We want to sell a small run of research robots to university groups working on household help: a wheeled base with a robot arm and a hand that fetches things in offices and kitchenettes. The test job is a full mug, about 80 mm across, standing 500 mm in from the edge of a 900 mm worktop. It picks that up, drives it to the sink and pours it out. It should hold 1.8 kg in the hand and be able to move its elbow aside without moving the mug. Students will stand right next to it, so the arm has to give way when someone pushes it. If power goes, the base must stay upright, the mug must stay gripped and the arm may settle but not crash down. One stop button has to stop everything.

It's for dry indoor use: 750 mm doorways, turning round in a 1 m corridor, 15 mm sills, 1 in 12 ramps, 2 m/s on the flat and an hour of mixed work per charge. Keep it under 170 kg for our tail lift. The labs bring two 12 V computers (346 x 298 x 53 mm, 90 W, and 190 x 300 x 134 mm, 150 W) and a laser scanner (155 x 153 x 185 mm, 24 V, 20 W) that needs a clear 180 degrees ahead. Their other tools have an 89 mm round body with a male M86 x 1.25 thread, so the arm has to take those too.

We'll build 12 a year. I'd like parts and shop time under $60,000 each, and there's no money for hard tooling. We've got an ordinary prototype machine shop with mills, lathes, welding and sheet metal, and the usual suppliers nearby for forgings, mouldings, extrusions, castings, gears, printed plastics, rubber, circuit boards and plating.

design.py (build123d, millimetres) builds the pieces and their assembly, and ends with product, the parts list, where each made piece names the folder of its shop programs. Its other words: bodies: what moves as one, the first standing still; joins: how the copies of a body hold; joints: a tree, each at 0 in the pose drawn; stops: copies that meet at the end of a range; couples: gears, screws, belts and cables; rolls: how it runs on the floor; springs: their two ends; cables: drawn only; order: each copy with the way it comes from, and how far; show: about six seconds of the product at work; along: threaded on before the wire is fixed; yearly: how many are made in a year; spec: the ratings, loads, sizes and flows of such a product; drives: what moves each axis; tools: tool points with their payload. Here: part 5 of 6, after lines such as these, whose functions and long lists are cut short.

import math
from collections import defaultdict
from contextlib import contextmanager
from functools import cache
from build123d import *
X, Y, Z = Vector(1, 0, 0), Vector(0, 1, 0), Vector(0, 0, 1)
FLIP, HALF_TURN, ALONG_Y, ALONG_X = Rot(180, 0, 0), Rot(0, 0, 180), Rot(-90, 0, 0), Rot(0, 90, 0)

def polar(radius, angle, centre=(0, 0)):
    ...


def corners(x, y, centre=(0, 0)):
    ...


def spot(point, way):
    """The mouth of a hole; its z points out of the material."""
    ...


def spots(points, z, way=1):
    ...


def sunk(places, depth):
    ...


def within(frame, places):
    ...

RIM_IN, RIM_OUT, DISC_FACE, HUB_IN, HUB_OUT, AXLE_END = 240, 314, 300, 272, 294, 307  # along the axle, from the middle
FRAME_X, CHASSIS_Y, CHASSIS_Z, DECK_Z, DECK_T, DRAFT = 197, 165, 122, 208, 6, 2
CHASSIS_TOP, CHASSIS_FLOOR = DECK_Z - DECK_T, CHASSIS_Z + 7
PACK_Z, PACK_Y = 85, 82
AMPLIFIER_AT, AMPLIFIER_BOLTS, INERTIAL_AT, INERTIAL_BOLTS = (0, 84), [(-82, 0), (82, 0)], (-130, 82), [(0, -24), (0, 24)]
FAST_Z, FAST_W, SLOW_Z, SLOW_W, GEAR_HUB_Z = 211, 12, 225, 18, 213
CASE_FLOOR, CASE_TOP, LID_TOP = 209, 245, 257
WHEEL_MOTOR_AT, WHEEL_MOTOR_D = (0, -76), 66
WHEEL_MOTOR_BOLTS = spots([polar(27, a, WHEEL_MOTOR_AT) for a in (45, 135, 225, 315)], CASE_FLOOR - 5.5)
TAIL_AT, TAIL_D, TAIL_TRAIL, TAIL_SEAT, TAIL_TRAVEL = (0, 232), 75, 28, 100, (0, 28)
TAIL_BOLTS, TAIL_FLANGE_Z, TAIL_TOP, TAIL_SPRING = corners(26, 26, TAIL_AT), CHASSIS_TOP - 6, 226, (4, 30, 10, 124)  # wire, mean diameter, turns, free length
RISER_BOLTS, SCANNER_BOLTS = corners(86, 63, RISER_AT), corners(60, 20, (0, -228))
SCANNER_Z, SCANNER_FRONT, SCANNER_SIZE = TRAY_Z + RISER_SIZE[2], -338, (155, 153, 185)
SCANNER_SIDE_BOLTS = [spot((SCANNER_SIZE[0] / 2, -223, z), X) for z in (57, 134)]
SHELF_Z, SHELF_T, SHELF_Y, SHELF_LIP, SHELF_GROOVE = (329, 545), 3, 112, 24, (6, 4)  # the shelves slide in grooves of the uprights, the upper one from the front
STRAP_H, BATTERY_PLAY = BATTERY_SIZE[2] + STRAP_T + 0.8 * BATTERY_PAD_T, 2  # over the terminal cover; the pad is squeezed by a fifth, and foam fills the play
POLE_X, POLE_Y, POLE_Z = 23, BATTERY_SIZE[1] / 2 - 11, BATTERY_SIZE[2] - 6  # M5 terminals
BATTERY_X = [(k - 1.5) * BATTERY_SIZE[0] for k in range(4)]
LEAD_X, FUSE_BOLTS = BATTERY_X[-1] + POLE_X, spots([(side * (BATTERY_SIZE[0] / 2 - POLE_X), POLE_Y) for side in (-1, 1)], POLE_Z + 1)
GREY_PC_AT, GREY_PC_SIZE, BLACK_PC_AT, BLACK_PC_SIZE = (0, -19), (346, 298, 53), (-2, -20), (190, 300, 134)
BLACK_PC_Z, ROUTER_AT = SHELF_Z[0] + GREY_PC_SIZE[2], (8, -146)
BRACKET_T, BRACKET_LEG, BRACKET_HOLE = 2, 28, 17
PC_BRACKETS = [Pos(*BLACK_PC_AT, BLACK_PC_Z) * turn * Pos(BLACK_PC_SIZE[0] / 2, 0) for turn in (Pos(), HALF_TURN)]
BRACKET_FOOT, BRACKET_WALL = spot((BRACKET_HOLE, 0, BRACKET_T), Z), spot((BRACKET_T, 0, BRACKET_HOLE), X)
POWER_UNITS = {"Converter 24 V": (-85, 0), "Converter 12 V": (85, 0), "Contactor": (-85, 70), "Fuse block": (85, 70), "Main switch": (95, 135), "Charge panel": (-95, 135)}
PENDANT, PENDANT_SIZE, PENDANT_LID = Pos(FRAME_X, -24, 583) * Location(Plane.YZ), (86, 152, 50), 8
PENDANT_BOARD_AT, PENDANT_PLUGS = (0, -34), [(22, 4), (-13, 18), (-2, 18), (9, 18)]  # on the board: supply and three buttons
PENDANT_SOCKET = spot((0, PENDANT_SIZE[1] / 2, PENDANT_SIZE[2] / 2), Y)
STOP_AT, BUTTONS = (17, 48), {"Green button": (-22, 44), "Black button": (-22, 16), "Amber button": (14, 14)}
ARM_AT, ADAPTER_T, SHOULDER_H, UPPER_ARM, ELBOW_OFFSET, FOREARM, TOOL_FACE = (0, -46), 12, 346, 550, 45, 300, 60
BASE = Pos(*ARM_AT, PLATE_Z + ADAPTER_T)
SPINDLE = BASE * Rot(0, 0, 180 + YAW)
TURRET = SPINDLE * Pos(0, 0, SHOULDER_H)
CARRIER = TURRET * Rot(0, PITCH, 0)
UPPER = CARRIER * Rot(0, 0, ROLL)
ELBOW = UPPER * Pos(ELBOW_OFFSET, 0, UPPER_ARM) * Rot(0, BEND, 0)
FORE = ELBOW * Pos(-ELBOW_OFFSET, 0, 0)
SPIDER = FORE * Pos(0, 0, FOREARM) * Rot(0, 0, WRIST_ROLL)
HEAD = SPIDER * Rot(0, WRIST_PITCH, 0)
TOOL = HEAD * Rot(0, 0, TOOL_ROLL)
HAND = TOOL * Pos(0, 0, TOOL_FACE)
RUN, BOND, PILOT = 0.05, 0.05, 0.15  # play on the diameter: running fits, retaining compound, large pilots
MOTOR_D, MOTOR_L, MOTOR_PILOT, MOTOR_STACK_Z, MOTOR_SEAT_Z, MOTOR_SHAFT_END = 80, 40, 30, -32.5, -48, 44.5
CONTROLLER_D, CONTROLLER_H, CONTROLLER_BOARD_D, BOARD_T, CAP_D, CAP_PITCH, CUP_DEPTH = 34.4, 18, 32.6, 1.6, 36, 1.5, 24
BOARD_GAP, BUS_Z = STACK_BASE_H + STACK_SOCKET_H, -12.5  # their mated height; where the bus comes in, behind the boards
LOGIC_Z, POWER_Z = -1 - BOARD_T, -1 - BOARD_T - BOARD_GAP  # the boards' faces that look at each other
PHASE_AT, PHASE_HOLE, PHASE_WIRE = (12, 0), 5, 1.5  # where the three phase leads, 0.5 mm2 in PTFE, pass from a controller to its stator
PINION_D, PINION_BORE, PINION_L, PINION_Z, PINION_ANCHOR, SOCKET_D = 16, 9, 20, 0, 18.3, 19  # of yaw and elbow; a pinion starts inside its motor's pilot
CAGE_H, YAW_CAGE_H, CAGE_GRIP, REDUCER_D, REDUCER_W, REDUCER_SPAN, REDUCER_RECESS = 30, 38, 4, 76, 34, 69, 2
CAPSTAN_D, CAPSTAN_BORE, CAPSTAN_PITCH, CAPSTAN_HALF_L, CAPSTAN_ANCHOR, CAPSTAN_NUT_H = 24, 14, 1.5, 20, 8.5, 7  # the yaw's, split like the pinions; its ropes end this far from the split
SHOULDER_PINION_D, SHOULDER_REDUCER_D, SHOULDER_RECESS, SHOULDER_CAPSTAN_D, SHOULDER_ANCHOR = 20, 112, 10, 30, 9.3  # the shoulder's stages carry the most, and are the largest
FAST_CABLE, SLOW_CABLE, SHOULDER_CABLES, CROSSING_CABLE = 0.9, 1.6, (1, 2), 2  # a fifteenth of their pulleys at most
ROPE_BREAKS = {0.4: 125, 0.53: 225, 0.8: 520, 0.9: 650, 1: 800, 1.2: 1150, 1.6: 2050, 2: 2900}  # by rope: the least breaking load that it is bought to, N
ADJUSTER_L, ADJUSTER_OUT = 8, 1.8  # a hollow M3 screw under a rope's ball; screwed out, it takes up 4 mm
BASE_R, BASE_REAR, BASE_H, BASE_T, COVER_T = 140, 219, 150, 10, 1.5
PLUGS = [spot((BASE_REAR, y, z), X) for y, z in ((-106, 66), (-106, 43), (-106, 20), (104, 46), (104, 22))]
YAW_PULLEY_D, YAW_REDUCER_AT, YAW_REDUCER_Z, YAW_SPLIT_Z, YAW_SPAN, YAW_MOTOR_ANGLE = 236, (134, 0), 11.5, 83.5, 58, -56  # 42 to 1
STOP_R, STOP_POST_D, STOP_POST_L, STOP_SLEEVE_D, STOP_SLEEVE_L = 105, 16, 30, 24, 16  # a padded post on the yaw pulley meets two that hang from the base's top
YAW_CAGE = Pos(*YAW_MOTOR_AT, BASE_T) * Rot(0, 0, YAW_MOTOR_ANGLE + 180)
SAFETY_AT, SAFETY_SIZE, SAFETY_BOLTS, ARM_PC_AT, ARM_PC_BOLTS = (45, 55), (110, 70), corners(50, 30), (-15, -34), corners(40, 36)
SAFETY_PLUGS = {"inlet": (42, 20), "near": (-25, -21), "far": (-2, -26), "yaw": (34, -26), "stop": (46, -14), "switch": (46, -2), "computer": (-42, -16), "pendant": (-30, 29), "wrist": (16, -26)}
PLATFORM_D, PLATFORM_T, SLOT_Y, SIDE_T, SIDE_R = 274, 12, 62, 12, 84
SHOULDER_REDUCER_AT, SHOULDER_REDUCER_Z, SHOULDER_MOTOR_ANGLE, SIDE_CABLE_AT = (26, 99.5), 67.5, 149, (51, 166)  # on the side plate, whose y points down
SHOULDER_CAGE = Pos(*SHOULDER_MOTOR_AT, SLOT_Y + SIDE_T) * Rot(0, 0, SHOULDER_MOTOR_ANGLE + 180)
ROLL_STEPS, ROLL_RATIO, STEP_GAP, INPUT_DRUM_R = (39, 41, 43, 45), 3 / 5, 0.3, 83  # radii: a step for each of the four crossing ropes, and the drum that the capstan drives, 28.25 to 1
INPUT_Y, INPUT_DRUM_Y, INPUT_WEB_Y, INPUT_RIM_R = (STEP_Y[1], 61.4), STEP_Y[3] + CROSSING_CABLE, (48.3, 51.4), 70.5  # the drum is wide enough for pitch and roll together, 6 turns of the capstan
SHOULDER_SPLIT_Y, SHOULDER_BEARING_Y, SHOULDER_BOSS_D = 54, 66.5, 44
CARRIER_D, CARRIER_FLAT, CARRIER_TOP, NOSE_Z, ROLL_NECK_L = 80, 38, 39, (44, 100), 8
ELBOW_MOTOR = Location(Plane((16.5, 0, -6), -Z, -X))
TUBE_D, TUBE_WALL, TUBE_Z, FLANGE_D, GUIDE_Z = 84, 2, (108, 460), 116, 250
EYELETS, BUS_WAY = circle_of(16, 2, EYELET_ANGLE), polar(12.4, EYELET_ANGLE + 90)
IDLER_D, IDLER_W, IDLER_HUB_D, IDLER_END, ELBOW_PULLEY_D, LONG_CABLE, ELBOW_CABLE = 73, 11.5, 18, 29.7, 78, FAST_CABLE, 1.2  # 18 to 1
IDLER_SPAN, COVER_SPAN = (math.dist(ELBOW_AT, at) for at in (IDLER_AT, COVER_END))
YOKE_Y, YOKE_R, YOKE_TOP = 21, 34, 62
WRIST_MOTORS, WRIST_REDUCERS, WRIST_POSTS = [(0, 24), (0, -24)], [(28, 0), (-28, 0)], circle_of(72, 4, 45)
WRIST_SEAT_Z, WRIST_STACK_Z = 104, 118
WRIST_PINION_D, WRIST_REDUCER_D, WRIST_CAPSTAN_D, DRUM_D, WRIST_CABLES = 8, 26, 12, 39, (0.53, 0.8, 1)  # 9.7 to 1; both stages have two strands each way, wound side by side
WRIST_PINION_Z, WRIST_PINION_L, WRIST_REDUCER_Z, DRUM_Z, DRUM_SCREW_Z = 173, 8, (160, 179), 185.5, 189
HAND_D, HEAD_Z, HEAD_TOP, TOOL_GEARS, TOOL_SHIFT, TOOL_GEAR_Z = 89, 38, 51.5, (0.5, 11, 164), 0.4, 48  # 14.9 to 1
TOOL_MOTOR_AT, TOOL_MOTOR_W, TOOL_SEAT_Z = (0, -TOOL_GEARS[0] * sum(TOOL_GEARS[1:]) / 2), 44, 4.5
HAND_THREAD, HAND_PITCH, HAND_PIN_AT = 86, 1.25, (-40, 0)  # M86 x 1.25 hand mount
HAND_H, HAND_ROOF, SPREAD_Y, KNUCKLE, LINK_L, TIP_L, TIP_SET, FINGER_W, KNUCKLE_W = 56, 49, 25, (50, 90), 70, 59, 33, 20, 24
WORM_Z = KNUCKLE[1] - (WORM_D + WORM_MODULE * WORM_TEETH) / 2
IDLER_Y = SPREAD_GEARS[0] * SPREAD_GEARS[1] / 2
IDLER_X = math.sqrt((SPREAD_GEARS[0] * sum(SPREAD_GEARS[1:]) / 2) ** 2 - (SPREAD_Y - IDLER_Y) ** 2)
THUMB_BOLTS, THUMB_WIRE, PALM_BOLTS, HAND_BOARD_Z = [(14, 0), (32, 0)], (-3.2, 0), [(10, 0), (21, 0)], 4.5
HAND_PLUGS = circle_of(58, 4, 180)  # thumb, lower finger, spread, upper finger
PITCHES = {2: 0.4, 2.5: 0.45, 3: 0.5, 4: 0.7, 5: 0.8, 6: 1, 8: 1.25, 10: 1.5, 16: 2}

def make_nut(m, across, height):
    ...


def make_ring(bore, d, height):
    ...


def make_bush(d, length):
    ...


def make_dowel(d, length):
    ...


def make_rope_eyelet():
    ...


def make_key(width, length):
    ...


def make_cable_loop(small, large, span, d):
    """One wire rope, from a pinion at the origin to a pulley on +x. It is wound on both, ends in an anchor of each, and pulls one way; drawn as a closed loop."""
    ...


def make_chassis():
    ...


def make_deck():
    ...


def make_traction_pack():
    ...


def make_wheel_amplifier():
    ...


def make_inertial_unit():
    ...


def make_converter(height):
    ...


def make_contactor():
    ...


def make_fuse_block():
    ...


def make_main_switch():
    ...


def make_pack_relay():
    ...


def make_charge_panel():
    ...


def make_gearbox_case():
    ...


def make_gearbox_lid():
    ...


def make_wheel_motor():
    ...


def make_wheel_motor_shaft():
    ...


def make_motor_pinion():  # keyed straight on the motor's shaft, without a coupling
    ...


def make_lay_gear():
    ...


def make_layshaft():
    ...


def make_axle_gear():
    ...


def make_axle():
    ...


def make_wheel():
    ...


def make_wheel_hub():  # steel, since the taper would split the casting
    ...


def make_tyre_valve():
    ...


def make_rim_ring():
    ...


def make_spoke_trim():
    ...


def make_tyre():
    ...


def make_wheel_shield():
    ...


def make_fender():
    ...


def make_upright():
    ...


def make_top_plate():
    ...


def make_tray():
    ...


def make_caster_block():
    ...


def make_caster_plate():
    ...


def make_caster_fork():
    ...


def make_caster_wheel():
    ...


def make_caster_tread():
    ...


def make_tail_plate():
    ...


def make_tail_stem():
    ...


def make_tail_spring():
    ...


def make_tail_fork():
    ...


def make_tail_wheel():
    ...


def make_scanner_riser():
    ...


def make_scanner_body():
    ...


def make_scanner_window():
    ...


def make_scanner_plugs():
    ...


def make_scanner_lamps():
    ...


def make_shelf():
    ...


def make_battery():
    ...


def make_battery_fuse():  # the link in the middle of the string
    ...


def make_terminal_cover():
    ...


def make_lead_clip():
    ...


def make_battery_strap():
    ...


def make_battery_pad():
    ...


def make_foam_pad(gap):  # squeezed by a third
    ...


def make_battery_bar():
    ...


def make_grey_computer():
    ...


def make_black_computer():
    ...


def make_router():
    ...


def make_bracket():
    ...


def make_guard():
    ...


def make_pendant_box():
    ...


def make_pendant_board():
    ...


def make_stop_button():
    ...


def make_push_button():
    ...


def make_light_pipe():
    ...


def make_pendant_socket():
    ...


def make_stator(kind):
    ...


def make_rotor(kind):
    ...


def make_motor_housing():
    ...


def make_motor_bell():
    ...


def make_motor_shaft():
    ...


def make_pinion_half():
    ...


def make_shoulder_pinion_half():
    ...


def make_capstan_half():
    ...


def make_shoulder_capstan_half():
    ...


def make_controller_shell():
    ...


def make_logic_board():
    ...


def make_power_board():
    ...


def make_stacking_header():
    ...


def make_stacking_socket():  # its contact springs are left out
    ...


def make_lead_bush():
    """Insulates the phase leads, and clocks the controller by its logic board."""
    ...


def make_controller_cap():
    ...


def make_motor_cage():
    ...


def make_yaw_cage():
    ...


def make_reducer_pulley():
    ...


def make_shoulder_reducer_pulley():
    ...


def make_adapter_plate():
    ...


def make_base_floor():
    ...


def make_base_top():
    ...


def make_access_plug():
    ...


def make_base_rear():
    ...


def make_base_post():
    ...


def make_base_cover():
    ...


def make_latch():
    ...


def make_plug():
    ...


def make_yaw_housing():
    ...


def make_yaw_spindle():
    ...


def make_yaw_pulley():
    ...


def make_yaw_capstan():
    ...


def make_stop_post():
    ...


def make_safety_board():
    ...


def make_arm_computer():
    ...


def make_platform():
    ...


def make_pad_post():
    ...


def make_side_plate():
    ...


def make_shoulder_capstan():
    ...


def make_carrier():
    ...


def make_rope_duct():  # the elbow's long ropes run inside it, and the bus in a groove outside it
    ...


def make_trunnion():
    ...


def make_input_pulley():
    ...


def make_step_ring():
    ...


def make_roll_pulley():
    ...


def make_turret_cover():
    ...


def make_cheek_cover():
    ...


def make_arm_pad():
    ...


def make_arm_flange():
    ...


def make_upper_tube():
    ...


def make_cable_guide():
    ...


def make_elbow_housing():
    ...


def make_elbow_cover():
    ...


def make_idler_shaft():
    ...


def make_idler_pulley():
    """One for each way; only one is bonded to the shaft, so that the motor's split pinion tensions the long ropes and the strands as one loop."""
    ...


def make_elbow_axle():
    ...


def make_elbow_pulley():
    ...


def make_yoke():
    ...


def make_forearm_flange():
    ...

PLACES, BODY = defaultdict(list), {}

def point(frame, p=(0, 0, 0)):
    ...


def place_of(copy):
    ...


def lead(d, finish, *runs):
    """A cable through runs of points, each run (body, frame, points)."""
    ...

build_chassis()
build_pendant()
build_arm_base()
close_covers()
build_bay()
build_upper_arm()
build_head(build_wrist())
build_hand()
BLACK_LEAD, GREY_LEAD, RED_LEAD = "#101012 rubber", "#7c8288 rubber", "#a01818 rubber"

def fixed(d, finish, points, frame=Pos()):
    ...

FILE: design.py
def wire_base():
    top = CHASSIS_FLOOR + 30
    for turn in (Pos(), HALF_TURN):
        fixed(6, RED_LEAD, [(120, PACK_Y, CHASSIS_Z - 1), (120, PACK_Y, 150), (120, PACK_Y, 177), (125.5, PACK_Y, 190.5), (139, PACK_Y, 196), (152.5, PACK_Y, 190.5), (158, PACK_Y, 174)], turn)  # pack to its relay
        fixed(6, RED_LEAD, [(129, 68, 152), (100, 68, 150), (73, 68, 149)], turn)  # relay to amplifier
        fixed(6, BLACK_LEAD, [(60, 64, top - 1), (60, 63, top + 8), (60, 50, top + 22), (60, 33, top + 23), (60, 19, top + 18)], turn)  # phases, encoder and brake
    fixed(4, GREY_LEAD, [(0, 43, 146), (0, -43, 146)])  # the bus from amplifier to amplifier, between the motors' ends
    fixed(4, GREY_LEAD, [(INERTIAL_AT[0] + 24, INERTIAL_AT[1], 146), (-73, INERTIAL_AT[1], 146)])  # inertial unit
    rear, through = 146, lambda x, y: [(x, y, 196), (x, y, 212)]  # the deck's bush
    fixed(4, RED_LEAD, [(129, 98, 166), (80, 116, 174), (24, 131, 180), (10, 131, 185)] + through(5, 131) + [(-2, 134, 226), (-20, 138, 232), (-54, 138, 232)])  # each pack to the charge panel
    fixed(4, RED_LEAD, [(-129, -98, 166), (-60, -84, 178), (-10, -40, 184), (-8, 40, 180), (-6, 108, 176), (-5, 126, 183)] + through(-5, 131) + [(-10, 131, 222), (-24, 130, 224), (-54, 130, 224)])
    fixed(3, RED_LEAD, [(129, 92, 172), (70, 104, 180), (16, 114, 184), (4, 115, 188)] + through(0, 115) + [(4, 108, 226), (18, 92, 234), (38, 84, 234)])  # fuse to the pack relays' coils
    fixed(3, RED_LEAD, [(129, 74, 170), (70, 76, 190), (20, 40, 192), (0, 0, 192), (-20, -40, 192), (-70, -76, 190), (-129, -74, 170)])
    fixed(5, GREY_LEAD, [(6, 120, top - 1), (6, 122, 200), (10, 132, 250), (20, rear, 310), (20, rear + 2, 340), (20, 129, 356)])  # wheel bus to the grey computer
    fixed(4, RED_LEAD, [(-6, 120, top - 1), (-6, 122, 200), (-12, 120, 228), (-36, 96, 244), (-54, 84, 246)])  # the amplifiers' enable
    poles, clip = SHELF_Z[1] + POLE_Z - 6, SHELF_Y + 4.1
    for left, right in (BATTERY_X[:2], BATTERY_X[2:]):
        fixed(6, RED_LEAD, [(left + POLE_X + 5, POLE_Y, poles), (right - POLE_X - 5, POLE_Y, poles)])
    x, y = POWER_UNITS["Main switch"]
    for side, finish, across in ((1, RED_LEAD, [(124, rear, 300)]), (-1, BLACK_LEAD, [(-110, 158, 330), (-20, 160, 302), (60, 156, 290)])):
        down = [(POLE_Y + 5, poles), (98, poles), (111, poles - 6), (clip, poles - 24), (clip, 600), (clip, SHELF_Z[1]), (clip, SHELF_Z[1] - 22), (clip, SHELF_Z[1] - 36), (rear - 6, 450), (rear, 400)]
        fixed(6, finish, [(side * LEAD_X, *at) for at in down] + across + [(x + side * 14, y + 2, 262), (x + side * 14, y, 241)])
    fixed(6, RED_LEAD, [(x, y - 19, 226), (x, 92, 226)])  # main switch to the fuses
    fixed(5, RED_LEAD, [(x - 27, y + 12, 226), (41 - x, y + 12, 226)])  # the 48 V charge socket, on the batteries' side of the switch
    fixed(6, RED_LEAD, [(38, 70, 228), (0, 70, 232), (-54, 70, 232)])  # fuse to contactor
    fixed(5, RED_LEAD, [(85, 48, 226), (85, 34, 226)])  # fuse to the 12 V converter
    fixed(5, RED_LEAD, [(38, 56, 222), (14, 52, 222), (-14, 26, 222), (-37, 22, 222)])  # fuse to the 24 V converter
    for x, y, z in ((60, 129, 356), (40, 129, 450)):  # 12 V to the two computers
        fixed(5, BLACK_LEAD, [(x + 10, 0, 259), (x + 10, 8, 276), (x + 6, 60, 286), (x, 132, 292), (x, rear + 8, 320), (x, rear + 8, z - 18), (x, y, z)])
    roof = BLACK_PC_Z + BLACK_PC_SIZE[2]
    fixed(4, BLACK_LEAD, [(60, -121, roof + 2.4), (60, -100, roof + 2.4), (60, 112, roof + 2.4), (60, 130, roof + 2.8), (60, 143, roof - 5), (60, 143, roof - 24), (60, 129, roof - 34)])  # router
    fixed(5, GREY_LEAD, [(-40, 129, 450), (-40, rear + 4, 432), (-40, rear + 6, 378), (-40, 129, 356)])  # network between the computers
    plugs = SCANNER_Z + SCANNER_SIZE[2] - 16
    fixed(5, BLACK_LEAD, [(-100, -34, 232), (-104, -110, 236), (-112, -170, 270), (-104, -180, 340), (-96, -179, 410), (-70, -178, plugs - 8), (-42, -178, plugs + 2), (-30, -188, plugs + 2)])  # scanner supply
    coil = [(*polar(34 - k / 4, 200 + 60 * k, (132, -140)), BLACK_PC_Z + 3 + 0.75 * (18 - k)) for k in range(19)]
    fixed(4, "#d8d6d0 rubber", [(30, -188, plugs + 2), (44, -178, plugs), (80, -178, 428), (98, -174, 408)] + coil[1:] +
          [(122, -176, 384), (140, -188, 372), (152, -184, 356), (154, -165, 352)])  # scanner data, its spare length coiled
    fixed(4, GREY_LEAD, into_pendant(0)[::-1] + [(156, rear + 8, 480), (152, rear + 10, 330), (110, rear, 280), (-40, 128, 268), (-70, 112, 262), (-80, 94, 258)])  # the stop's first contact to the contactor's coil
    face = PENDANT * Pos(0, 0, PENDANT_SIZE[2])
    for (x, y), (u, v) in zip(BUTTONS.values(), PENDANT_PLUGS[1:]):
        v += PENDANT_BOARD_AT[1]
        fixed(2, RED_LEAD, [(x, y, -27), (x, y - 2, -36), ((x + u) / 2, y - 14, -42), (u, v + 10, -38), (u, v + 2, -26), (u, v, -PENDANT_LID - 5 - BOARD_T)], face)
    fixed(2.5, GREY_LEAD, [(0, 63, -25), (1, 59, -25), (5, 55, -25), (12, 52, -25)], face)  # a remote stop's socket, in series with the first contact; its cap bridges it


def into_pendant(k):
    """The way of a lead over the upper shelf and through the upright: the first two end at the stop button's contacts, the third at the board."""
    u, v = polar(2.9, 90 + 120 * k)
    outside = [(150, 0, -32 - 1.5 * k), (70, 0, -32), (18, 0, -32), (5, 0, -28), (0, 0, -17), (0, 0, 0)]
    plug = (PENDANT_PLUGS[0][0], PENDANT_PLUGS[0][1] + PENDANT_BOARD_AT[1], PENDANT_SIZE[2] - PENDANT_LID - 5 - BOARD_T)
    inside = [[(1, 8, 13), (1, 22, 23), (4, 35, 26), (12, 43, 26)], [(-4, 4, 15), (-5, 20, 29), (-1, 38, 33), (10, 46, 33)], [(5, -5, 11), (14, -18, 18), (21, -28, 26), plug]][k]
    return [tuple(point(PENDANT, p)) for p in [(x + u, y + v, z - u * (z < -20)) for x, y, z in outside] + inside]


def wire_loom():
    """The leads from the arm's five plugs, which run in one sleeve over the edge of the plate and into the bay."""
    spine = [(266, -50, 778), (284, 0, 765), (286, 55, 764), (272, 116, 763), (276, 156, 746), (276, 166, 700), (280, 165, 650), (283, 165, 596)]
    fixed(22, BLACK_LEAD, spine)
    ends = [  # in the order of the plugs
        (4.5, GREY_LEAD, [(178, 160, 470), (166, 146, 540)] + into_pendant(1)),  # the safety board's stop loop to the stop's second contact
        (6, "#30486a rubber", [(134, 170, 366), (110, 152, 356), (110, 129, 356)]),  # CAN to the grey computer
        (4.5, "#30486a rubber", [(184, 168, 462), (172, 152, 536)] + into_pendant(2)),  # lamps and keys to the pendant's board
        (6, "#b06a8c rubber", [(120, 176, 380), (-20, 170, 270), (-60, 132, 252), (-66, 94, 250)]),  # 48 V from the contactor
        (6, GREY_LEAD, [(94, 172, 446), (70, 152, 450), (70, 129, 450)]),  # network to the black computer
    ]
    for k, (place, (d, finish, end)) in enumerate(zip(PLUGS, ends)):
        start = [point(BASE * Location(Plane(place.position, Y, X)), (reach, 0, 18)) for reach in (35, 42)]
        between = (Vector(start[1]) + Vector(join := spine[0] if k < 3 else spine[4])) / 2 + Vector(-4, 4, 2)
        fixed(7, BLACK_LEAD, start + [tuple(between), join])
        dx, dy = polar(6.5, 72 * k)
        sag = [(283 + dx, 165 + dy, 600), (277 + dx, 167 + dy, 534), (254 + dx, 170 + dy, 478 - 3 * k), (210, 174 + dy, 440 - 6 * k)]
        fixed(d, finish, sag + end)


def wire_arm():
    # A bus cable has four cores, 48 V and CAN. It ends behind a controller's boards; the cores' way into the plug there is left out
    board, inside = BASE_T + 5 + BOARD_T, BASE_REAR - BASE_T + 1
    down = {name: [(SAFETY_AT[0] + x, SAFETY_AT[1] + y, z) for z in (board + 16, board)] for name, (x, y) in SAFETY_PLUGS.items()}  # into each plug
    fixed(6, RED_LEAD, [(inside, 104, 46), (170, 102, 46), (106, 84, 46)] + down["inlet"], BASE)  # 48 V
    fixed(4, GREY_LEAD, [(inside, 104, 22), (160, 112, 26), (60, 112, 30), (-10, 90, 36), (-30, 40, 32), (-30, 10, 28)], BASE)  # network
    for k, (name, z) in enumerate((("stop", 66), ("yaw", 43), ("pendant", 20))):  # the bus joins at the yaw motor's plug
        x, y, _ = down[name][0]
        fixed(4, GREY_LEAD, [(inside, -106, z), (170, -108, z * 0.6 + 16), (100, -80, 42 + 3 * k), (70 - 8 * k, -20, 46), (x, y - 14, 44)] + down[name], BASE)
    fixed(3, GREY_LEAD, [(0, 10, 28), (1, 19, 36), (2, 30, 40)] + down["computer"], BASE)
    fixed(3, RED_LEAD, [(inside - 20, 112, 72), (160, 104, 66), (102, 62, 44)] + down["switch"], BASE)
    inlet = MOTOR_SEAT_Z + BUS_Z - 0.8
    lead(4, BLACK_LEAD, ("base", BASE * YAW_CAGE * Pos(0, 0, YAW_CAGE_H) * FLIP, [(14, 0, inlet), (25, 0, inlet)]),
         ("base", BASE, [(150, -7, 106), (166, 12, 108), (184, 38, 96), (178, 60, 62), (120, 52, 50), (88, 36, 46)] + down["yaw"]))
    first, second = ([(1.8, y, WRIST_SEAT_Z - CUP_DEPTH + 1), (1.8, y, WRIST_SEAT_Z - 14)] for _, y in WRIST_MOTORS)  # into the wrist's controllers
    for name, turn, beside in (("near", Pos(), 0), ("far", HALF_TURN, 1.9)):
        side, motor = TURRET * turn * ALONG_Y, TURRET * turn * ALONG_Y * SHOULDER_CAGE * Pos(0, 0, CAGE_H) * FLIP
        lead(4, BLACK_LEAD, ("base", BASE, down[name][::-1] + [(10, 12, 70)]), ("yaw", SPINDLE * turn, [(4, 6, 120), (6, 8, 162)]),
             ("yaw", side, [(32, 168, 30), (54, 166, 56), (55, 165, 78), (56, 154, 112), (44, 126, 148)]), ("yaw", motor, [(32, beside, inlet), (14, beside, inlet)]))
    lead(3.5, BLACK_LEAD, ("yaw", motor, [(14, -1.9, inlet), (28, -1.9, inlet)]), ("yaw", side, [(16, 70, 152), (8, 26, 124), (1, 4, 92), (0, 0, 72)]),
         ("pitch", CARRIER, [(0, -44, 0), (0, -25, -2), (-3, -15.5, -7), (-5, -10.5, -18), (-3, -4, -42), (12, 0, -58), (50, 0, -58), (73, 0, -48)]),
         ("pitch", CARRIER * ELBOW_MOTOR, [(28, 0, inlet), (14, 0, inlet)]))  # from the far shoulder motor to the elbow's
    turn = [(*polar(30, 225 + 45 * k), 146 + 16 * k) for k in range(6)]  # loose round the duct, for the roll
    waves = [(x, 24, 285 + 24 * k) for k, x in enumerate((0, 18, 0, -18, 0, 18, 0))]  # behind the fence, for the elbow
    hub = [(ELBOW_OFFSET + x, y, UPPER_ARM + z) for (x, z), y in ((polar(YOKE_R + 6, 178), 13), (polar(YOKE_R + 5, 145), 6), (polar(YOKE_R + 5, 112), 1))]
    lead(3.5, BLACK_LEAD, ("base", BASE, down["wrist"][::-1] + [(22, 6, 70)]), ("yaw", SPINDLE, [(-4, 10, 120), (0, 12, 162)]),
         ("yaw", TURRET * ALONG_Y, [(24, 167, 32), (47, 167, 56), (47, 167, 82), (48, 150, 107), (50, 104, 117), (36, 50, 118), (10, 14, 108), (1, 3, 90), (0, 0, 72)]),
         ("pitch", CARRIER, [(0, 44, 0), (-1, 25, 1), (-5, 15, 5), (-10, 6, 11), (*BUS_WAY, 23), (*BUS_WAY, 29), (*BUS_WAY, 104), (*BUS_WAY, 110), (-18, -1, 124)]),
         ("arm roll", UPPER, turn + [(0, 26, GUIDE_Z - 6), (0, 26, GUIDE_Z + 14)] + waves + [(-14, 16, 455), (-16, 16, 500), (-7, 16, 528)] + hub),
         ("elbow", ELBOW, [(-40.5, 0, 4), (-44, 0, 26)]), ("elbow", FORE, [(0, 0, 50), (0, 1, 62), (1, 6, 71), (2, 17, 74.5)] + first))  # the wrist and the hand have a fuse and a lead of their own
    lead(3, BLACK_LEAD, ("elbow", FORE, [(-x, y, z) for x, y, z in first[::-1] + [(4, 19, 74), (8, 0, 72.5), (4, -19, 74)] + second]))  # from one wrist controller to the other
    y, z = TOOL_MOTOR_AT[1], TOOL_SEAT_Z + BUS_Z - 0.8
    lead(3, BLACK_LEAD, ("elbow", FORE, second[::-1] + [(1.5, -20, 74), (1, -12, 71.3), (0, -4, 74), (0, 0, 82), (0, 0, 100), (0, 0, 150)]),
         ("wrist roll", SPIDER, [(0, 0, -60), (0, 0, -20)] + [(0, *polar(10, a, (-10, -10))) for a in (0, 45, 90)] + [(0, -18, 0)]),
         ("wrist pitch", HEAD, [(0, -25, 0), (0, -30, -0.4)]))  # up the inner shaft and along the pitch axis, where it only twists, to the tool roll's controller
    lead(3, BLACK_LEAD, ("wrist pitch", HEAD, [(14, y, z), (22, y, z), (29, y, z + 3), (32, y + 1, z + 11), (29, -39, 16), (26, -26, 29), (17, -15, 32.3), (8, -7, 32.3), (3, -3, 35)]),
         ("tool roll", TOOL, [(0, 0, 44), (0, 0, TOOL_FACE + HAND_BOARD_Z)]))  # on to the hand; it turns with the head, outside all that the wrist sweeps
    for x, y in (polar(0.9, angle, PHASE_AT) for angle in (0, 120, 240)):  # each motor's three phases
        for at in WRIST_MOTORS:
            lead(PHASE_WIRE, RED_LEAD, ("elbow", FORE * Pos(*at), [(x, y, WRIST_SEAT_Z + POWER_Z), (x, y, WRIST_STACK_Z - 2.5)]))
        lead(PHASE_WIRE, RED_LEAD, ("wrist pitch", HEAD * Pos(*TOOL_MOTOR_AT), [(x, y, TOOL_SEAT_Z + POWER_Z), (x, y, 16.5)]))
        for bell in (copy for copy in BODY if copy.startswith("Motor bell")):
            lead(PHASE_WIRE, RED_LEAD, (BODY[bell], place_of(bell), [(x, y, MOTOR_SEAT_Z + POWER_Z), (x, y, -45), (x, y, -41), (x + 1.4, 1.4 * y, -37.7), (x + 4.7, 2 * y, -36.3), (27, 4 * y, -36.3)]))
    top, socket_z = HAND_BOARD_Z + BOARD_T, WORM_Z - 4
    thumb, lower, spread, upper = ([(x, y, top), (x * 0.95, y * 0.95, top + 8)] for x, y in HAND_PLUGS)
    for body, y, plug in (("spread", SPREAD_Y, upper), ("counter spread", -SPREAD_Y, lower)):
        lead(2, BLACK_LEAD, ("tool roll", HAND, plug + [(0, y, 30)]), (body, HAND, [(0, y, 62), (1.5, y, socket_z + 1), (6.5, y, WORM_Z)]))
    x = THUMB_WIRE[0]
    lead(2, BLACK_LEAD, ("tool roll", HAND, thumb + [(-16, 0, 23), (x - 2, 0, 32), (x, 0, 42), (x, 0, 56), (-1.5, 0, socket_z - 3), (-2.5, 0, WORM_Z - 2), (-6.5, 0, WORM_Z)]))
    lead(2, BLACK_LEAD, ("tool roll", HAND, spread + [(20, -4, top + 11), (IDLER_X + 7.5, -IDLER_Y, top + 8)]))


wire_base()
wire_loom()
wire_arm()

# ---------------------------------------------------------------- list of pieces

AL, SHEET, CAST, STAINLESS, GEAR_STEEL = "aluminium 6061-T6", "aluminium 5052-H32", "aluminium A356", "stainless steel 303", "alloy steel 42CrMo4"
BLACK, WHITE, GOLD = "#17171a paint", "#ecebe6 paint", "#d2a01e paint"
MADE = {  # material and finish: pieces
    (CAST, BLACK): ["Chassis", "Wheel"],
    (AL, BLACK): ["Deck", "Gearbox case", "Gearbox lid", "Rim ring", "Upright", "Top plate"],
    (SHEET, BLACK): ["Upper shelf", "Lower shelf", "Battery strap", "Bracket"],
    (SHEET, "aluminium"): ["Tray", "Battery bar", "Forearm shell", "Worm cover"],
    (SHEET, WHITE): ["Base cover"],
    (AL, "#a9abad paint"): ["Pendant box"],
    (AL, "#9aa0a8 paint"): ["Elbow cover"],
    (AL, "#3c3e40 paint"): ["Wrist nose"],
    (AL, WHITE): ["Arm flange"],
    (AL, GOLD): ["Hand housing", "Palm"],
    (AL, "aluminium"): [
        "Caster block", "Adapter plate", "Base floor", "Base top", "Base rear", "Base post", "Yaw housing", "Yaw spindle", "Yaw pulley", "Platform", "Side plate", "Motor housing",
        "Motor bell", "Motor cage", "Yaw cage", "Stop post", "Pad post", "Step ring", "Controller cap", "Reducer pulley", "Shoulder reducer pulley", "Carrier", "Input pulley", "Roll pulley", "Upper tube", "Elbow housing", "Elbow pulley", "Yoke",
        "Forearm flange", "Controller housing", "Motor block", "Wrist drum", "Sleeve pulley", "Top pulley", "Bearing keeper", "Pitch arm", "Tool motor housing", "Head plate",
        "Tool plate", "Lock ring", "Gear plate", "Finger base", "Finger link", "Fingertip",
    ],
    ("aluminium 7075-T6", "aluminium"): ["Idler pulley", "Wrist reducer", "Wrist sleeve", "Spider", "Roll lug", "Tool gear", "Elbow axle"],
    (STAINLESS, "stainless steel"): ["Motor shaft", "Pinion half", "Shoulder pinion half", "Yaw capstan", "Shoulder capstan", "Capstan half", "Shoulder capstan half", "Trunnion", "Wrist motor shaft", "Wrist pinion half", "Tool motor shaft", "Spread shaft", "Knuckle pin", "Worm", "Spread pinion", "Spread gear"],
    (GEAR_STEEL, "steel"): ["Motor pinion", "Lay gear", "Layshaft", "Axle gear", "Axle", "Wheel hub", "Idler shaft", "Inner shaft"],
    ("phosphor bronze", "bronze"): ["Worm wheel", "Spread idler"],
    ("acetal (POM)", "#1c1c1e plastic"): ["Scanner riser"],
    ("ABS", "#75787d plastic"): ["Fender"],
    ("ABS", "#121214 plastic"): ["Wheel shield", "Terminal cover", "Controller shell"],
    ("acrylic", "clear"): ["Guard"],
    ("PA12", WHITE): ["Turret cover", "Cheek cover"],
    ("PA12", "#b4b4b0 paint"): ["Spoke trim"],
    ("PA12", "#232a86 plastic"): ["Wrist guard"],
    ("PA12", "black plastic"): ["Rope duct", "Cable guide"],
    ("rubber NBR", "black rubber"): ["Battery pad", "Palm pad"],
    ("rubber NBR", "#8a8478 rubber"): ["Finger pad"],
    ("FR4", "green"): ["Logic board", "Power board", "Safety board", "Pendant board", "Hand board"],
}
SHARED = {"Upper shelf": "shelf", "Lower shelf": "shelf"}


def thread(d, pitch, start, end, male=False):
    return {"male": male, "d": d, "pitch": pitch, "from": list(start), "to": list(end)}


def tapped_holes(m, depth, places):
    return [thread(m, PITCHES[m], point(p), point(p, (0, 0, -depth))) for p in places]


def on_axis(d, pitch, start, end, male=False, at=(0, 0)):
    return thread(d, pitch, (*at, start), (*at, end), male)


def cap_thread(seat_z, at=(0, 0)):
    return on_axis(CAP_D, CAP_PITCH, seat_z - CUP_DEPTH, seat_z - CONTROLLER_H - 0.5, at=at)


THREADS = {
    "Controller cap": [on_axis(CAP_D, CAP_PITCH, -CUP_DEPTH, -CONTROLLER_H - 1, True)],
    "Motor bell": [cap_thread(MOTOR_SEAT_Z)],
    "Controller housing": [cap_thread(WRIST_SEAT_Z, at) for at in WRIST_MOTORS],
    "Tool motor housing": [cap_thread(TOOL_SEAT_Z, TOOL_MOTOR_AT)],
    "Base rear": [thread(16, 1.5, point(p), point(p, (0, 0, -BASE_T))) for p in PLUGS],
    "Pendant box": [thread(12, 1, point(PENDANT_SOCKET), point(PENDANT_SOCKET, (0, 0, -14)))],
    "Axle": [on_axis(16, 2, AXLE_END, HUB_OUT + 2, True)],
    "Motor shaft": [on_axis(8, 1.25, MOTOR_SHAFT_END, PINION_Z + 2 * PINION_L - 1, True)],
    "Wrist motor shaft": [on_axis(4, 0.7, WRIST_PINION_Z + WRIST_PINION_L + 4, WRIST_PINION_Z + WRIST_PINION_L - 1, True)],
    "Yaw capstan": [on_axis(CAPSTAN_BORE, CAPSTAN_PITCH, YAW_SPLIT_Z + CAPSTAN_HALF_L + 9, YAW_SPLIT_Z + CAPSTAN_HALF_L - 3, True)],
    "Shoulder capstan": [on_axis(CAPSTAN_BORE, CAPSTAN_PITCH, SHOULDER_SPLIT_Y - CAPSTAN_HALF_L - 9, SHOULDER_SPLIT_Y - CAPSTAN_HALF_L + 3, True)],
    "Carrier": [on_axis(48, 1.5, NOSE_Z[1] + 7, NOSE_Z[1] + 1.2, True)],
    "Tool plate": [on_axis(25, 1, HEAD_Z - 4, HEAD_Z, True)],
    "Lock ring": [on_axis(HAND_THREAD, HAND_PITCH, TOOL_FACE + 6.5, TOOL_FACE - 2.5)],
    "Hand housing": [on_axis(HAND_THREAD, HAND_PITCH, 0, 5, True)],
}


def unit(name, material, finish, grams, **more):
    return {"bought": name, "material": material, "finish": finish, "grams": grams, **more}


def rope(d):
    return {"bought": f"drive cable, 7x19 stainless wire rope {d} mm, breaking load {ROPE_BREAKS[d]} N, with a swaged and a crimped ball end", "material": "stainless steel 304", "finish": "steel"}


WHEEL_MOTOR, CASTER = "brushless servo motor 72 V 1500 W, 1.9 N m, two windings, encoder, spring-applied brake 24 V 1.3 N m for stops from 2000 rpm", "swivel castor, top plate 100 x 82, 150 x 32 polyurethane, 200 kg"
SCANNER, FINGER_MOTOR = "laser scanner 180 degrees, 24 V 20 W", "brushless gear motor 16 mm with encoder, 24 V 12 W, 29:1, 0.15 N m, shaft end slotted for a 3 mm screwdriver"
TAIL_CASTER = "spring-loaded swivel castor, 75 x 25 polyurethane, 150 kg, 28 mm travel; spring: wire {:g}, mean diameter {:g}, {:g} turns, free length {:g}".format(*TAIL_SPRING)
THRUST = "miniature thrust ball bearing F3-6, 3 x 6 x 3.5"
SPREAD_MOTOR = "brushless gear motor 16 mm with encoder, 24 V 12 W, 84:1, 0.3 N m"
MOTORS = {"Large": ("70 x 18, bore 40, 1.25 N m, 48 V 3 A", 271, 112), "Wrist": ("38 x 26, bore 10, 0.3 N m, 48 V 1.5 A", 140, 45), "Tool": ("38 x 14, bore 10, 0.15 N m, 48 V 0.8 A", 80, 26)}
BOUGHT = {
    "Tyre": unit("pneumatic tyre 100/65-14 with inner tube", "rubber", "#262624 rubber", 2700),
    "Traction pack": unit("NiMH battery pack 72 V 4 Ah with fuse and thermistor", "ABS", "black plastic", 5500),
    "Wheel amplifier": unit("servo amplifier 72 V 20 A, 50 A peak, CAN, enable input, dynamic brake (shorts the motor unless enabled), 24 V 1 A output that frees the motor's spring brake only while enabled", "aluminium", "aluminium", 480),
    "Pack relay": unit("sealed DC relay 120 V 50 A, coil 48 V", "PA6-GF30", "black plastic", 150),
    "Inertial unit": unit("inertial measuring unit, CAN, 12 V 1 W", "aluminium", "black paint", 110),
    "Wheel motor": unit(WHEEL_MOTOR, "aluminium", "black paint", 2600, threads=tapped_holes(5, 12, within(Pos(0, -WHEEL_MOTOR_AT[1]), sunk(WHEEL_MOTOR_BOLTS, 6.5)))),
    "Wheel motor shaft": unit(WHEEL_MOTOR, "steel", "steel", 50),
    "Lip seal": unit("shaft seal 25 x 40 x 7", "rubber NBR", "black rubber", 10),
    "Lead bush": unit("insulating shoulder bush M3, nylon", "PA6-GF30", "black plastic", 0.1),
    "Axle washer": {"bought": "ISO7089 M16"},
    "Scanner washer": {"bought": "ISO7089 M6"},
    "Axle nut": {"bought": "ISO4035 M16"},
    "Pinion nut": {"bought": "ISO4035 M8"},
    "Capstan nut": unit("thin hexagon nut ISO 8675 M14 x 1.5", "steel", "zinc steel", 12, threads=[on_axis(CAPSTAN_BORE, CAPSTAN_PITCH, 0, CAPSTAN_NUT_H)]),
    "Tray shim": {"bought": "ISO7089 M5"},
    "Guard nut": {"bought": "ISO4032 M4"},
    "Strap nut": {"bought": "ISO4032 M4"},
    "Wrist pinion nut": {"bought": "ISO4032 M4"},
    "Latch nut": {"bought": "ISO4032 M3"},
    "Foot washer": {"bought": "ISO7089 M10"},
    "Axle spacer": unit("shim ring 28 x 33 x 2", "steel", "steel", 4),
    "Tyre valve": unit("angled tyre valve stem with cap, for an 8.5 mm rim hole", "rubber", "black rubber", 8),
    **{f"Cable bush {d}x{long}": unit(f"rubber cable bush {d} x {d - 2} x {long}", "rubber NBR", "black rubber", round(d * long * 0.004, 1)) for d, long in ((5.5, 4), (11, 4), (13, 7), (13, 20), (14, 6), (22, 12), (30, 6))},
    **{f"Key {w}x{long}": unit(f"parallel key DIN 6885 A {w} x {h} x {long}", "steel C45", "steel", round(w * h * long * 0.007, 1)) for w, h, long in ((4, 4, 10), (4, 4, 16), (4, 4, 20), (6, 6, 10), (6, 6, 16), (8, 7, 28))},
    "Converter 24 V": unit("DC/DC converter 48 V to 24 V 200 W", "aluminium", "black paint", 520),
    "Converter 12 V": unit("DC/DC converter 48 V to 12 V 300 W", "aluminium", "black paint", 640),
    "Contactor": unit("DC contactor 48 V 50 A with auxiliary contact", "PA6-GF30", "black plastic", 380),
    "Fuse block": unit("fuse block 58 V with 30 A, 10 A, 10 A and 2 A blade fuses", "PA6-GF30", "black plastic", 120),
    "Main switch": unit("battery isolator, two poles, 60 V 60 A", "PA6-GF30", "black plastic", 150),
    "Charge panel": unit("panel with two fused, keyed charge sockets: 60 V 10 A, and 100 V 2 x 2 A with poles for thermistors", "PA6-GF30", "black plastic", 130),
    "Battery fuse": unit("MIDI bolt-down fuse 58 V 50 A, M5, holes 30 apart", "PA6-GF30", "black plastic", 5),
    "Lead clip": unit("P-clip for a 6 mm cable, M4", "PA6", "black plastic", 0.5),
    "Tail plate": unit(TAIL_CASTER, "zinc steel", "zinc steel", 350, threads=tapped_holes(6, 6, within(Pos(0, -TAIL_AT[1]), spots(TAIL_BOLTS, CHASSIS_TOP)))),
    "Tail stem": unit(TAIL_CASTER, "zinc steel", "zinc steel", 470),
    "Tail spring": unit(TAIL_CASTER, "spring steel", "blackened steel", 90),
    "Tail fork": unit(TAIL_CASTER, "zinc steel", "zinc steel", 300),
    "Tail wheel": unit(TAIL_CASTER, "polyurethane", "black rubber", 130),
    "Caster plate": unit(CASTER, "zinc steel", "zinc steel", 300),
    "Caster fork": unit(CASTER, "zinc steel", "zinc steel", 520),
    "Caster wheel": unit(CASTER, "aluminium", "aluminium", 260),
    "Caster tread": unit(CASTER, "polyurethane", "#a58c5a rubber", 380),
    "Scanner body": unit(SCANNER, "aluminium", "#1e9fe0 paint", 4100, threads=tapped_holes(6, 12, spots(SCANNER_BOLTS, 0, -1) + SCANNER_SIDE_BOLTS)),
    "Scanner window": unit(SCANNER, "PC", "#08080a plastic", 240),
    "Scanner plugs": unit(SCANNER, "PA6-GF30", "black plastic", 140),
    "Scanner lamps": unit(SCANNER, "PC", "#3a3a38 plastic", 20),
    "Battery": unit("sealed lead battery 12 V 17 Ah", "ABS", "#9a9c9e plastic", 5200, threads=tapped_holes(5, 10, spots([(-POLE_X, POLE_Y), (POLE_X, POLE_Y)], POLE_Z))),
    "Grey computer": unit("computer in a sheet case, 12 V 90 W", "steel", "#85888c paint", 3800,
                          threads=tapped_holes(4, 9, spots(corners(130, 80), 0, -1) + within(Pos(0, 0, -SHELF_Z[0]), sunk([p * BRACKET_FOOT for p in PC_BRACKETS], BRACKET_T)))),
    "Black computer": unit("small form factor computer, 12 V 150 W", "aluminium", "#0e0e10 paint", 4200, threads=tapped_holes(4, 9, [spot((side * BLACK_PC_SIZE[0] / 2, 0, BRACKET_HOLE), X * side) for side in (-1, 1)])),
    "Router": unit("wireless router 12 V 6 W", "ABS", "#0e0e10 plastic", 260),
    "Arm computer": unit("PC/104 computer with CAN, 5 V 10 W", "FR4", "green", 220),
    "Stop button": unit("latching emergency stop switch, long barrel M16 x 1, 30 mm mushroom, 2 NC, 60 V 3 A", "PA6", "#d0141e plastic", 22, threads=[on_axis(16, 1, 0, -16, True)]),
    "Panel nut": unit("panel nut M16 x 1", "brass", "nickel", 2.4, threads=[on_axis(16, 1, 0, 3)]),
    **{f"{colour} button": unit(f"push button M16 x 1, {colour.lower()}, 60 V 1 A", "PA6", finish, 12, threads=[on_axis(16, 1, 0, -16, True)]) for colour, finish in (("Green", "#22d030 plastic"), ("Black", "black plastic"), ("Amber", "#ffb020 plastic"))},
    **{f"{colour} light pipe": unit(f"press-in light pipe 4.5 mm, {colour.lower()}", "PC", finish, 0.2) for colour, finish in (("Green", "#60f040 plastic"), ("Amber", "#b0a030 plastic"), ("Red", "#901818 plastic"))},
    "Pendant socket": unit("circular socket M12 with dust cap", "brass", "#b8c0c8 plastic", 25, threads=[on_axis(12, 1, 0, -14, True)]),
    "Board spacer": unit("spacer sleeve 3.2 x 6 x 5", "PA6", "white plastic", 0.1),
    "Hand spacer": unit("spacer sleeve 3.2 x 6 x 34", "aluminium", "aluminium", 1.8),
    "Wrist post": unit("spacer sleeve 4.3 x 8 x 74", "aluminium", "aluminium", 7),
    "Plug": unit("angled circular connector M16, 60 V 20 A, keyed, with its panel socket", "PA6-GF30", "#101012 plastic", 45, threads=[on_axis(16, 1.5, 0, -BASE_T, True)]),
    "Access plug": unit("hole plug 50 mm", "PA6", "aluminium", 14),
    "Latch": unit("draw latch 56 x 20, stainless, 300 N", "stainless steel 304", "stainless steel", 32),  # drawn shut, with a screw's head as its keeper
    **{f"{kind} {part}": unit("frameless torque motor " + size, material, finish, grams) for kind, (size, *masses) in MOTORS.items()
       for (part, material, finish), grams in zip((("stator", "laminated steel and copper", "copper"), ("rotor", "steel ring with neodymium magnets", "nickel")), masses)},
    "Encoder magnet": {"bought": "MAGNET 6x2.5"},
    "Stacking header": unit("pin header 2 x 6, pitch 1.27, surface mount, base 2.5, pins 3, in a black insulator", "brass", "black plastic", 0.2),
    "Stacking socket": unit("pin socket 2 x 6, pitch 1.27, surface mount, 4.5 high, in a black insulator", "phosphor bronze", "black plastic", 0.2),
    "Controller spring": unit("wave washer 29 x 34.2, 1.8 high when free", "spring steel", "blackened steel", 1, flexible=True),
    "Trunnion shim": unit("shim ring 30 x 33.5 x 0.6", "steel", "steel", 0.8),
    "Spider spacer": unit("spacer ring 15 x 17.8 x 8.5", "steel", "steel", 4.7),
    "Idler spacer": unit("spacer ring 8 x 10 x 2.2", "steel", "steel", 0.5),
    "Rope adjuster": unit("hollow cable adjusting screw M3 x 8, hexagon 4.5", "steel", "nickel", 0.6, threads=[on_axis(3, 0.5, -ADJUSTER_L, 0, True)]),
    "Rope eyelet": unit("polished ceramic guide eyelet 2 x 5 x 8", "alumina", "white plastic", 0.5),
    "Stop sleeve": unit("rubber sleeve 16 x 24 x 16, 80 Shore A", "rubber NBR", "black rubber", 5),
    "Arm pad": unit("cylindrical rubber buffer 40 x 30 with an M8 stud, 1.5 kN", "rubber", "black rubber", 62, threads=[on_axis(8, 1.25, -12, 0, True)]),
    "Stop pin 3x8": {"bought": "ISO2338 3x8"},
    "Stop pin 4x10": {"bought": "ISO2338 4x10"},
    "Nose nut": unit("round lock nut M48 x 1.5", "steel", "blackened steel", 26, threads=[on_axis(48, 1.5, 0, 6)]),
    "Tool nut": unit("round lock nut M25 x 1", "steel", "blackened steel", 6, threads=[on_axis(25, 1, 0, 4)]),
    "First stage cable": rope(SHOULDER_CABLES[0]),
    "Yaw first cable": rope(FAST_CABLE),
    "Yaw cable": rope(SLOW_CABLE),
    "Shoulder cable": rope(SHOULDER_CABLES[1]),
    "Elbow cable": rope(ELBOW_CABLE),
    "Wrist first cable": rope(WRIST_CABLES[0]),
    "Wrist second cable": rope(WRIST_CABLES[1]),
    "Forearm tape": unit("cloth tape 55 mm", "fabric", "#3a3a38 plastic", 3, flexible=True),
    "Guard tie": unit("cable tie 3.6 x 370", "PA6", "black plastic", 1.6, flexible=True),
    "Pendant tie": unit("cable tie 3.6 x 600", "PA6", "black plastic", 2.6, flexible=True),
    "Battery foam": unit("self-adhesive foam pad 50 x 18 x 3", "foam", "black rubber", 0.4),
    "Strap foam": unit("self-adhesive foam pad 50 x 18 x 6", "foam", "black rubber", 0.8),
    "Guard foam": unit("foam block 22 x 40 x 68", "foam", "black rubber", 3),
    "Tool pinion": unit("spur pinion module 0.5, 11 teeth, bore 3", "steel", "steel", 0.5),
    "Finger motor": unit(FINGER_MOTOR, "steel", "steel", 36),
    "Finger motor shaft": unit(FINGER_MOTOR, "steel", "steel", 1.9),
    "Spread motor": unit(SPREAD_MOTOR, "steel", "steel", 38, threads=tapped_holes(2, 4, spots([(-5, 0), (5, 0)], 0))),
    "Spread motor shaft": unit(SPREAD_MOTOR, "steel", "steel", 0.9),
    "Thrust race": unit(THRUST, "bearing steel", "ground steel", 0.3),
    "Thrust washer": unit(THRUST, "bearing steel", "ground steel", 0.2),
    "Hand pin": {"bought": "ISO2338 2x6"},
    "Wheel pin": {"bought": "ISO2338 2x8"},
    "Tip pin": {"bought": "ISO2338 4x20"},
    "Palm pin": {"bought": "ISO2338 4x12"},
    "Block pin": {"bought": "ISO2338 3x10"},
}
STANDARDS = {"Cap": "ISO4762", "Button": "ISO7380", "Flat": "ISO10642", "Set": "ISO4026"}
CATALOGUE_BEARINGS = {"694": "ball bearing 694, 4 x 11 x 4, 0.96 kN", "6700": "ball bearing 6700, 10 x 15 x 4, 0.85 kN", "25x41": "crossed roller bearing RB2508, 25 x 41 x 8, 3.8 kN", "30x42": "thin section bearing 30 x 42 x 7, radial, 2.9 kN",
                      "50x65": "thin section bearing 50 x 65 x 7, radial, 6.1 kN", "80x100": "thin section bearing 80 x 100 x 10, radial, 15 kN"}

def entry(piece):
    kind, *words = piece.split()
    if words[:1] == ["screw"]:
        return {"bought": f"{STANDARDS[kind]} {words[1]}"}
    if kind == "Bearing" and words[-1] == "ring":
        size = words[0]
        return {"bought": CATALOGUE_BEARINGS[size], "material": "bearing steel", "finish": "ground steel"} if size in CATALOGUE_BEARINGS else {"bought": "BEARING " + size}
    if piece in BOUGHT:
        return BOUGHT[piece]
    material, finish = next(key for key, pieces in MADE.items() if piece in pieces)
    return {"folder": SHARED.get(piece, piece.lower().replace(" ", "_")), "material": material, "finish": finish, **({"threads": THREADS[piece]} if piece in THREADS else {})}


def grip(angle):
    return dict.fromkeys(("thumb", "upper finger", "lower finger"), angle)


def copies(piece, shape):
    return [shape.moved(place) for place in PLACES[piece]]


if __name__ == "__main__":
    assembly = Compound(children=[
        *copies("Chassis", make_chassis()),  # Chassis
        *copies("Inertial unit", make_inertial_unit()),  # Inertial unit
        *copies("Wheel amplifier", make_wheel_amplifier()),  # Wheel amplifier
        *copies("Pack relay", make_pack_relay()),  # Pack relay
        *copies("Cable bush 13x7", make_bush(13, 7)),  # Cable bush 13x7
        *copies("Traction pack", make_traction_pack()),  # Traction pack
        *copies("Deck", make_deck()),  # Deck
        *copies("Cable bush 30x6", make_bush(30, 6)),  # Cable bush 30x6
        *copies("Upright", make_upright()),  # Upright
        *copies("Cable bush 13x20", make_bush(13, 20)),  # Cable bush 13x20
        *copies("Gearbox case", make_gearbox_case()),  # Gearbox case
        *copies("Axle", make_axle()),  # Axle
        *copies("Layshaft", make_layshaft()),  # Layshaft
        *copies("Wheel motor", make_wheel_motor()),  # Wheel motor
        *copies("Wheel motor shaft", make_wheel_motor_shaft()),  # Wheel motor shaft
        *copies("Key 4x10", make_key(4, 10)),  # Key 4x10
        *copies("Key 6x16", make_key(6, 16)),  # Key 6x16
        *copies("Key 8x28", make_key(8, 28)),  # Key 8x28
        *copies("Axle gear", make_axle_gear()),  # Axle gear
        *copies("Axle spacer", make_ring(28.1, 33, CASE_TOP - SLOW_Z - SLOW_W)),  # Axle spacer
        *copies("Key 6x10", make_key(6, 10)),  # Key 6x10
        *copies("Lay gear", make_lay_gear()),  # Lay gear
        *copies("Motor pinion", make_motor_pinion()),  # Motor pinion
        *copies("Gearbox lid", make_gearbox_lid()),  # Gearbox lid
        *copies("Lip seal", make_ring(25, 40, 7)),  # Lip seal
        *copies("Wheel shield", make_wheel_shield()),  # Wheel shield
        *copies("Fender", make_fender()),  # Fender
        *copies("Wheel", make_wheel()),  # Wheel
        *copies("Wheel hub", make_wheel_hub()),  # Wheel hub
        *copies("Tyre valve", make_tyre_valve()),  # Tyre valve
        *copies("Spoke trim", make_spoke_trim()),  # Spoke trim
        *copies("Tyre", make_tyre()),  # Tyre
        *copies("Rim ring", make_rim_ring()),  # Rim ring
        *copies("Axle washer", make_ring(17, 30, 3)),  # Axle washer
        *copies("Axle nut", make_nut(16, 24, 8)),  # Axle nut
        *copies("Converter 24 V", make_converter(42)),  # Converter 24 V
        *copies("Converter 12 V", make_converter(52)),  # Converter 12 V
        *copies("Contactor", make_contactor()),  # Contactor
        *copies("Fuse block", make_fuse_block()),  # Fuse block
        *copies("Main switch", make_main_switch()),  # Main switch
        *copies("Charge panel", make_charge_panel()),  # Charge panel
        *copies("Tray", make_tray()),  # Tray
        *copies("Tray shim", make_ring(5.3, 10, 1)),  # Tray shim
        *copies("Caster block", make_caster_block()),  # Caster block
        *copies("Caster plate", make_caster_plate()),  # Caster plate
        *copies("Caster fork", make_caster_fork()),  # Caster fork
        *copies("Caster wheel", make_caster_wheel()),  # Caster wheel
        *copies("Caster tread", make_caster_tread()),  # Caster tread
        *copies("Tail plate", make_tail_plate()),  # Tail plate
        *copies("Tail stem", make_tail_stem()),  # Tail stem
        *copies("Tail spring", make_tail_spring()),  # Tail spring
        *copies("Tail fork", make_tail_fork()),  # Tail fork
        *copies("Tail wheel", make_tail_wheel()),  # Tail wheel
        *copies("Scanner riser", make_scanner_riser()),  # Scanner riser
        *copies("Scanner body", make_scanner_body()),  # Scanner body
        *copies("Scanner window", make_scanner_window()),  # Scanner window
        *copies("Scanner plugs", make_scanner_plugs()),  # Scanner plugs
        *copies("Scanner lamps", make_scanner_lamps()),  # Scanner lamps
        *copies("Scanner washer", make_ring(6.4, 12, 1.6)),  # Scanner washer
        *copies("Top plate", make_top_plate()),  # Top plate
        *copies("Pendant box", make_pendant_box()),  # Pendant box
        *copies("Stop button", make_stop_button()),  # Stop button
        *copies("Panel nut", make_nut(16, 18, 3)),  # Panel nut
        *copies("Green button", make_push_button()),  # Green button
        *copies("Black button", make_push_button()),  # Black button
        *copies("Amber button", make_push_button()),  # Amber button
        *copies("Green light pipe", make_light_pipe()),  # Green light pipe
        *copies("Amber light pipe", make_light_pipe()),  # Amber light pipe
        *copies("Red light pipe", make_light_pipe()),  # Red light pipe
        *copies("Pendant socket", make_pendant_socket()),  # Pendant socket
        *copies("Board spacer", make_ring(3.2, 6, 5)),  # Board spacer
        *copies("Pendant board", make_pendant_board()),  # Pendant board
        *copies("Adapter plate", make_adapter_plate()),  # Adapter plate
        *copies("Base floor", make_base_floor()),  # Base floor
        *copies("Yaw capstan", make_yaw_capstan()),  # Yaw capstan
        *copies("Capstan half", make_capstan_half()),  # Capstan half
        *copies("Capstan nut", make_nut(CAPSTAN_BORE, 21, CAPSTAN_NUT_H)),  # Capstan nut
        *copies("Key 4x16", make_key(4, 16)),  # Key 4x16
        *copies("Reducer pulley", make_reducer_pulley()),  # Reducer pulley
        *copies("Yaw cage", make_yaw_cage()),  # Yaw cage
        *copies("Motor housing", make_motor_housing()),  # Motor housing
        *copies("Motor shaft", make_motor_shaft()),  # Motor shaft
        *copies("Motor bell", make_motor_bell()),  # Motor bell
        *copies("Large stator", make_stator("Large")),  # Large stator
        *copies("Large rotor", make_rotor("Large")),  # Large rotor
        *copies("Encoder magnet", make_ring(0, 6, 2.5)),  # Encoder magnet
        *copies("Cable bush 11x4", make_bush(11, 4)),  # Cable bush 11x4
        *copies("Cable bush 5.5x4", make_bush(5.5, 4)),  # Cable bush 5.5x4
        *copies("Lead bush", make_lead_bush()),  # Lead bush
        *copies("Controller shell", make_controller_shell()),  # Controller shell
        *copies("Logic board", make_logic_board()),  # Logic board
        *copies("Stacking header", make_stacking_header()),  # Stacking header
        *copies("Power board", make_power_board()),  # Power board
        *copies("Stacking socket", make_stacking_socket()),  # Stacking socket
        *copies("Controller spring", make_ring(29, 34.2, 1)),  # Controller spring
        *copies("Controller cap", make_controller_cap()),  # Controller cap
        *copies("Pinion half", make_pinion_half()),  # Pinion half
        *copies("Pinion nut", make_nut(8, 13, 4)),  # Pinion nut
        *copies("Yaw first cable", make_cable_loop(PINION_D, REDUCER_D, YAW_SPAN, FAST_CABLE)),  # Yaw first cable
        *copies("Safety board", make_safety_board()),  # Safety board
        *copies("Arm computer", make_arm_computer()),  # Arm computer
        *copies("Base top", make_base_top()),  # Base top
        *copies("Yaw housing", make_yaw_housing()),  # Yaw housing
        *copies("Base post", make_base_post()),  # Base post
        *copies("Stop post", make_stop_post()),  # Stop post
        *copies("Stop sleeve", make_ring(STOP_POST_D + BOND, STOP_SLEEVE_D, STOP_SLEEVE_L)),  # Stop sleeve
        *copies("Access plug", make_access_plug()),  # Access plug
        *copies("Trunnion", make_trunnion()),  # Trunnion
        *copies("Input pulley", make_input_pulley()),  # Input pulley
        *copies("Step ring", make_step_ring()),  # Step ring
        *copies("Shoulder capstan", make_shoulder_capstan()),  # Shoulder capstan
        *copies("Platform", make_platform()),  # Platform
        *copies("Pad post", make_pad_post()),  # Pad post
        *copies("Yaw spindle", make_yaw_spindle()),  # Yaw spindle
        *copies("Carrier", make_carrier()),  # Carrier
        *copies("Roll pulley", make_roll_pulley()),  # Roll pulley
        *copies("Nose nut", make_ring(48, 54.5, 6)),  # Nose nut
        *copies("Rope duct", make_rope_duct()),  # Rope duct
        *copies("Trunnion shim", make_ring(30.05, 33.5, SLOT_Y - INPUT_Y[1])),  # Trunnion shim
        *copies("Side plate", make_side_plate()),  # Side plate
        *copies("Cable bush 22x12", make_bush(22, 12)),  # Cable bush 22x12
        *copies("Shoulder capstan half", make_shoulder_capstan_half()),  # Shoulder capstan half
        *copies("Key 4x20", make_key(4, 20)),  # Key 4x20
        *copies("Shoulder reducer pulley", make_shoulder_reducer_pulley()),  # Shoulder reducer pulley
        *copies("Motor cage", make_motor_cage()),  # Motor cage
        *copies("Shoulder pinion half", make_shoulder_pinion_half()),  # Shoulder pinion half
        *copies("First stage cable", make_cable_loop(SHOULDER_PINION_D, SHOULDER_REDUCER_D, REDUCER_SPAN, SHOULDER_CABLES[0])),  # First stage cable
        *copies("Shoulder cable", make_cable_loop(SHOULDER_CAPSTAN_D, 2 * INPUT_DRUM_R, math.hypot(*SHOULDER_REDUCER_AT), SHOULDER_CABLES[1])),  # Shoulder cable
        *copies("Yaw pulley", make_yaw_pulley()),  # Yaw pulley
        *copies("Yaw cable", make_cable_loop(CAPSTAN_D, YAW_PULLEY_D, YAW_REDUCER_AT[0], SLOW_CABLE)),  # Yaw cable
        *copies("Base rear", make_base_rear()),  # Base rear
        *copies("Plug", make_plug()),  # Plug
        *copies("Foot washer", make_ring(10.5, 20, 2)),  # Foot washer
        *copies("Base cover", make_base_cover()),  # Base cover
        *copies("Latch", make_latch()),  # Latch
        *copies("Latch nut", make_nut(3, 5.5, 2.4)),  # Latch nut
        *copies("Cheek cover", make_cheek_cover()),  # Cheek cover
        *copies("Turret cover", make_turret_cover()),  # Turret cover
        *copies("Arm pad", make_arm_pad()),  # Arm pad
        *copies("Upper shelf", make_shelf()),  # Upper shelf
        *copies("Battery", make_battery()),  # Battery
        *copies("Battery fuse", make_battery_fuse()),  # Battery fuse
        *copies("Terminal cover", make_terminal_cover()),  # Terminal cover
        *copies("Lead clip", make_lead_clip()),  # Lead clip
        *copies("Battery strap", make_battery_strap()),  # Battery strap
        *copies("Battery foam", make_foam_pad(BATTERY_PLAY)),  # Battery foam
        *copies("Strap foam", make_foam_pad(2 * BATTERY_PLAY)),  # Strap foam
        *copies("Battery pad", make_battery_pad()),  # Battery pad
        *copies("Strap nut", make_nut(4, 7, 3.2)),  # Strap nut
        *copies("Lower shelf", make_shelf()),  # Lower shelf
        *copies("Grey computer", make_grey_computer()),  # Grey computer
        *copies("Black computer", make_black_computer()),  # Black computer
        *copies("Bracket", make_bracket()),  # Bracket
        *copies("Router", make_router()),  # Router
        *copies("Battery bar", make_battery_bar()),  # Battery bar
        *copies("Guard", make_guard()),  # Guard
        *copies("Guard nut", make_nut(4, 7, 3.2)),  # Guard nut
        *copies("Arm flange", make_arm_flange()),  # Arm flange
        *copies("Upper tube", make_upper_tube()),  # Upper tube
        *copies("Cable guide", make_cable_guide()),  # Cable guide
        *copies("Rope eyelet", make_rope_eyelet()),  # Rope eyelet
        *copies("Elbow housing", make_elbow_housing()),  # Elbow housing
        *copies("Idler pulley", make_idler_pulley()),  # Idler pulley
        *copies("Idler shaft", make_idler_shaft()),  # Idler shaft
        *copies("Idler spacer", make_ring(8.05, 10, 2.2)),  # Idler spacer
        *copies("Yoke", make_yoke()),  # Yoke
        *copies("Elbow pulley", make_elbow_pulley()),  # Elbow pulley
        *copies("Forearm flange", make_forearm_flange()),  # Forearm flange
        *copies("Cable bush 14x6", make_bush(14, 6)),  # Cable bush 14x6
        *copies("Elbow axle", make_elbow_axle()),  # Elbow axle
        *copies("Stop pin 4x10", make_dowel(4, 10)),  # Stop pin 4x10
        *copies("Elbow cable", make_cable_loop(IDLER_HUB_D, ELBOW_PULLEY_D, IDLER_SPAN, ELBOW_CABLE)),  # Elbow cable
        *copies("Elbow cover", make_elbow_cover()),  # Elbow cover
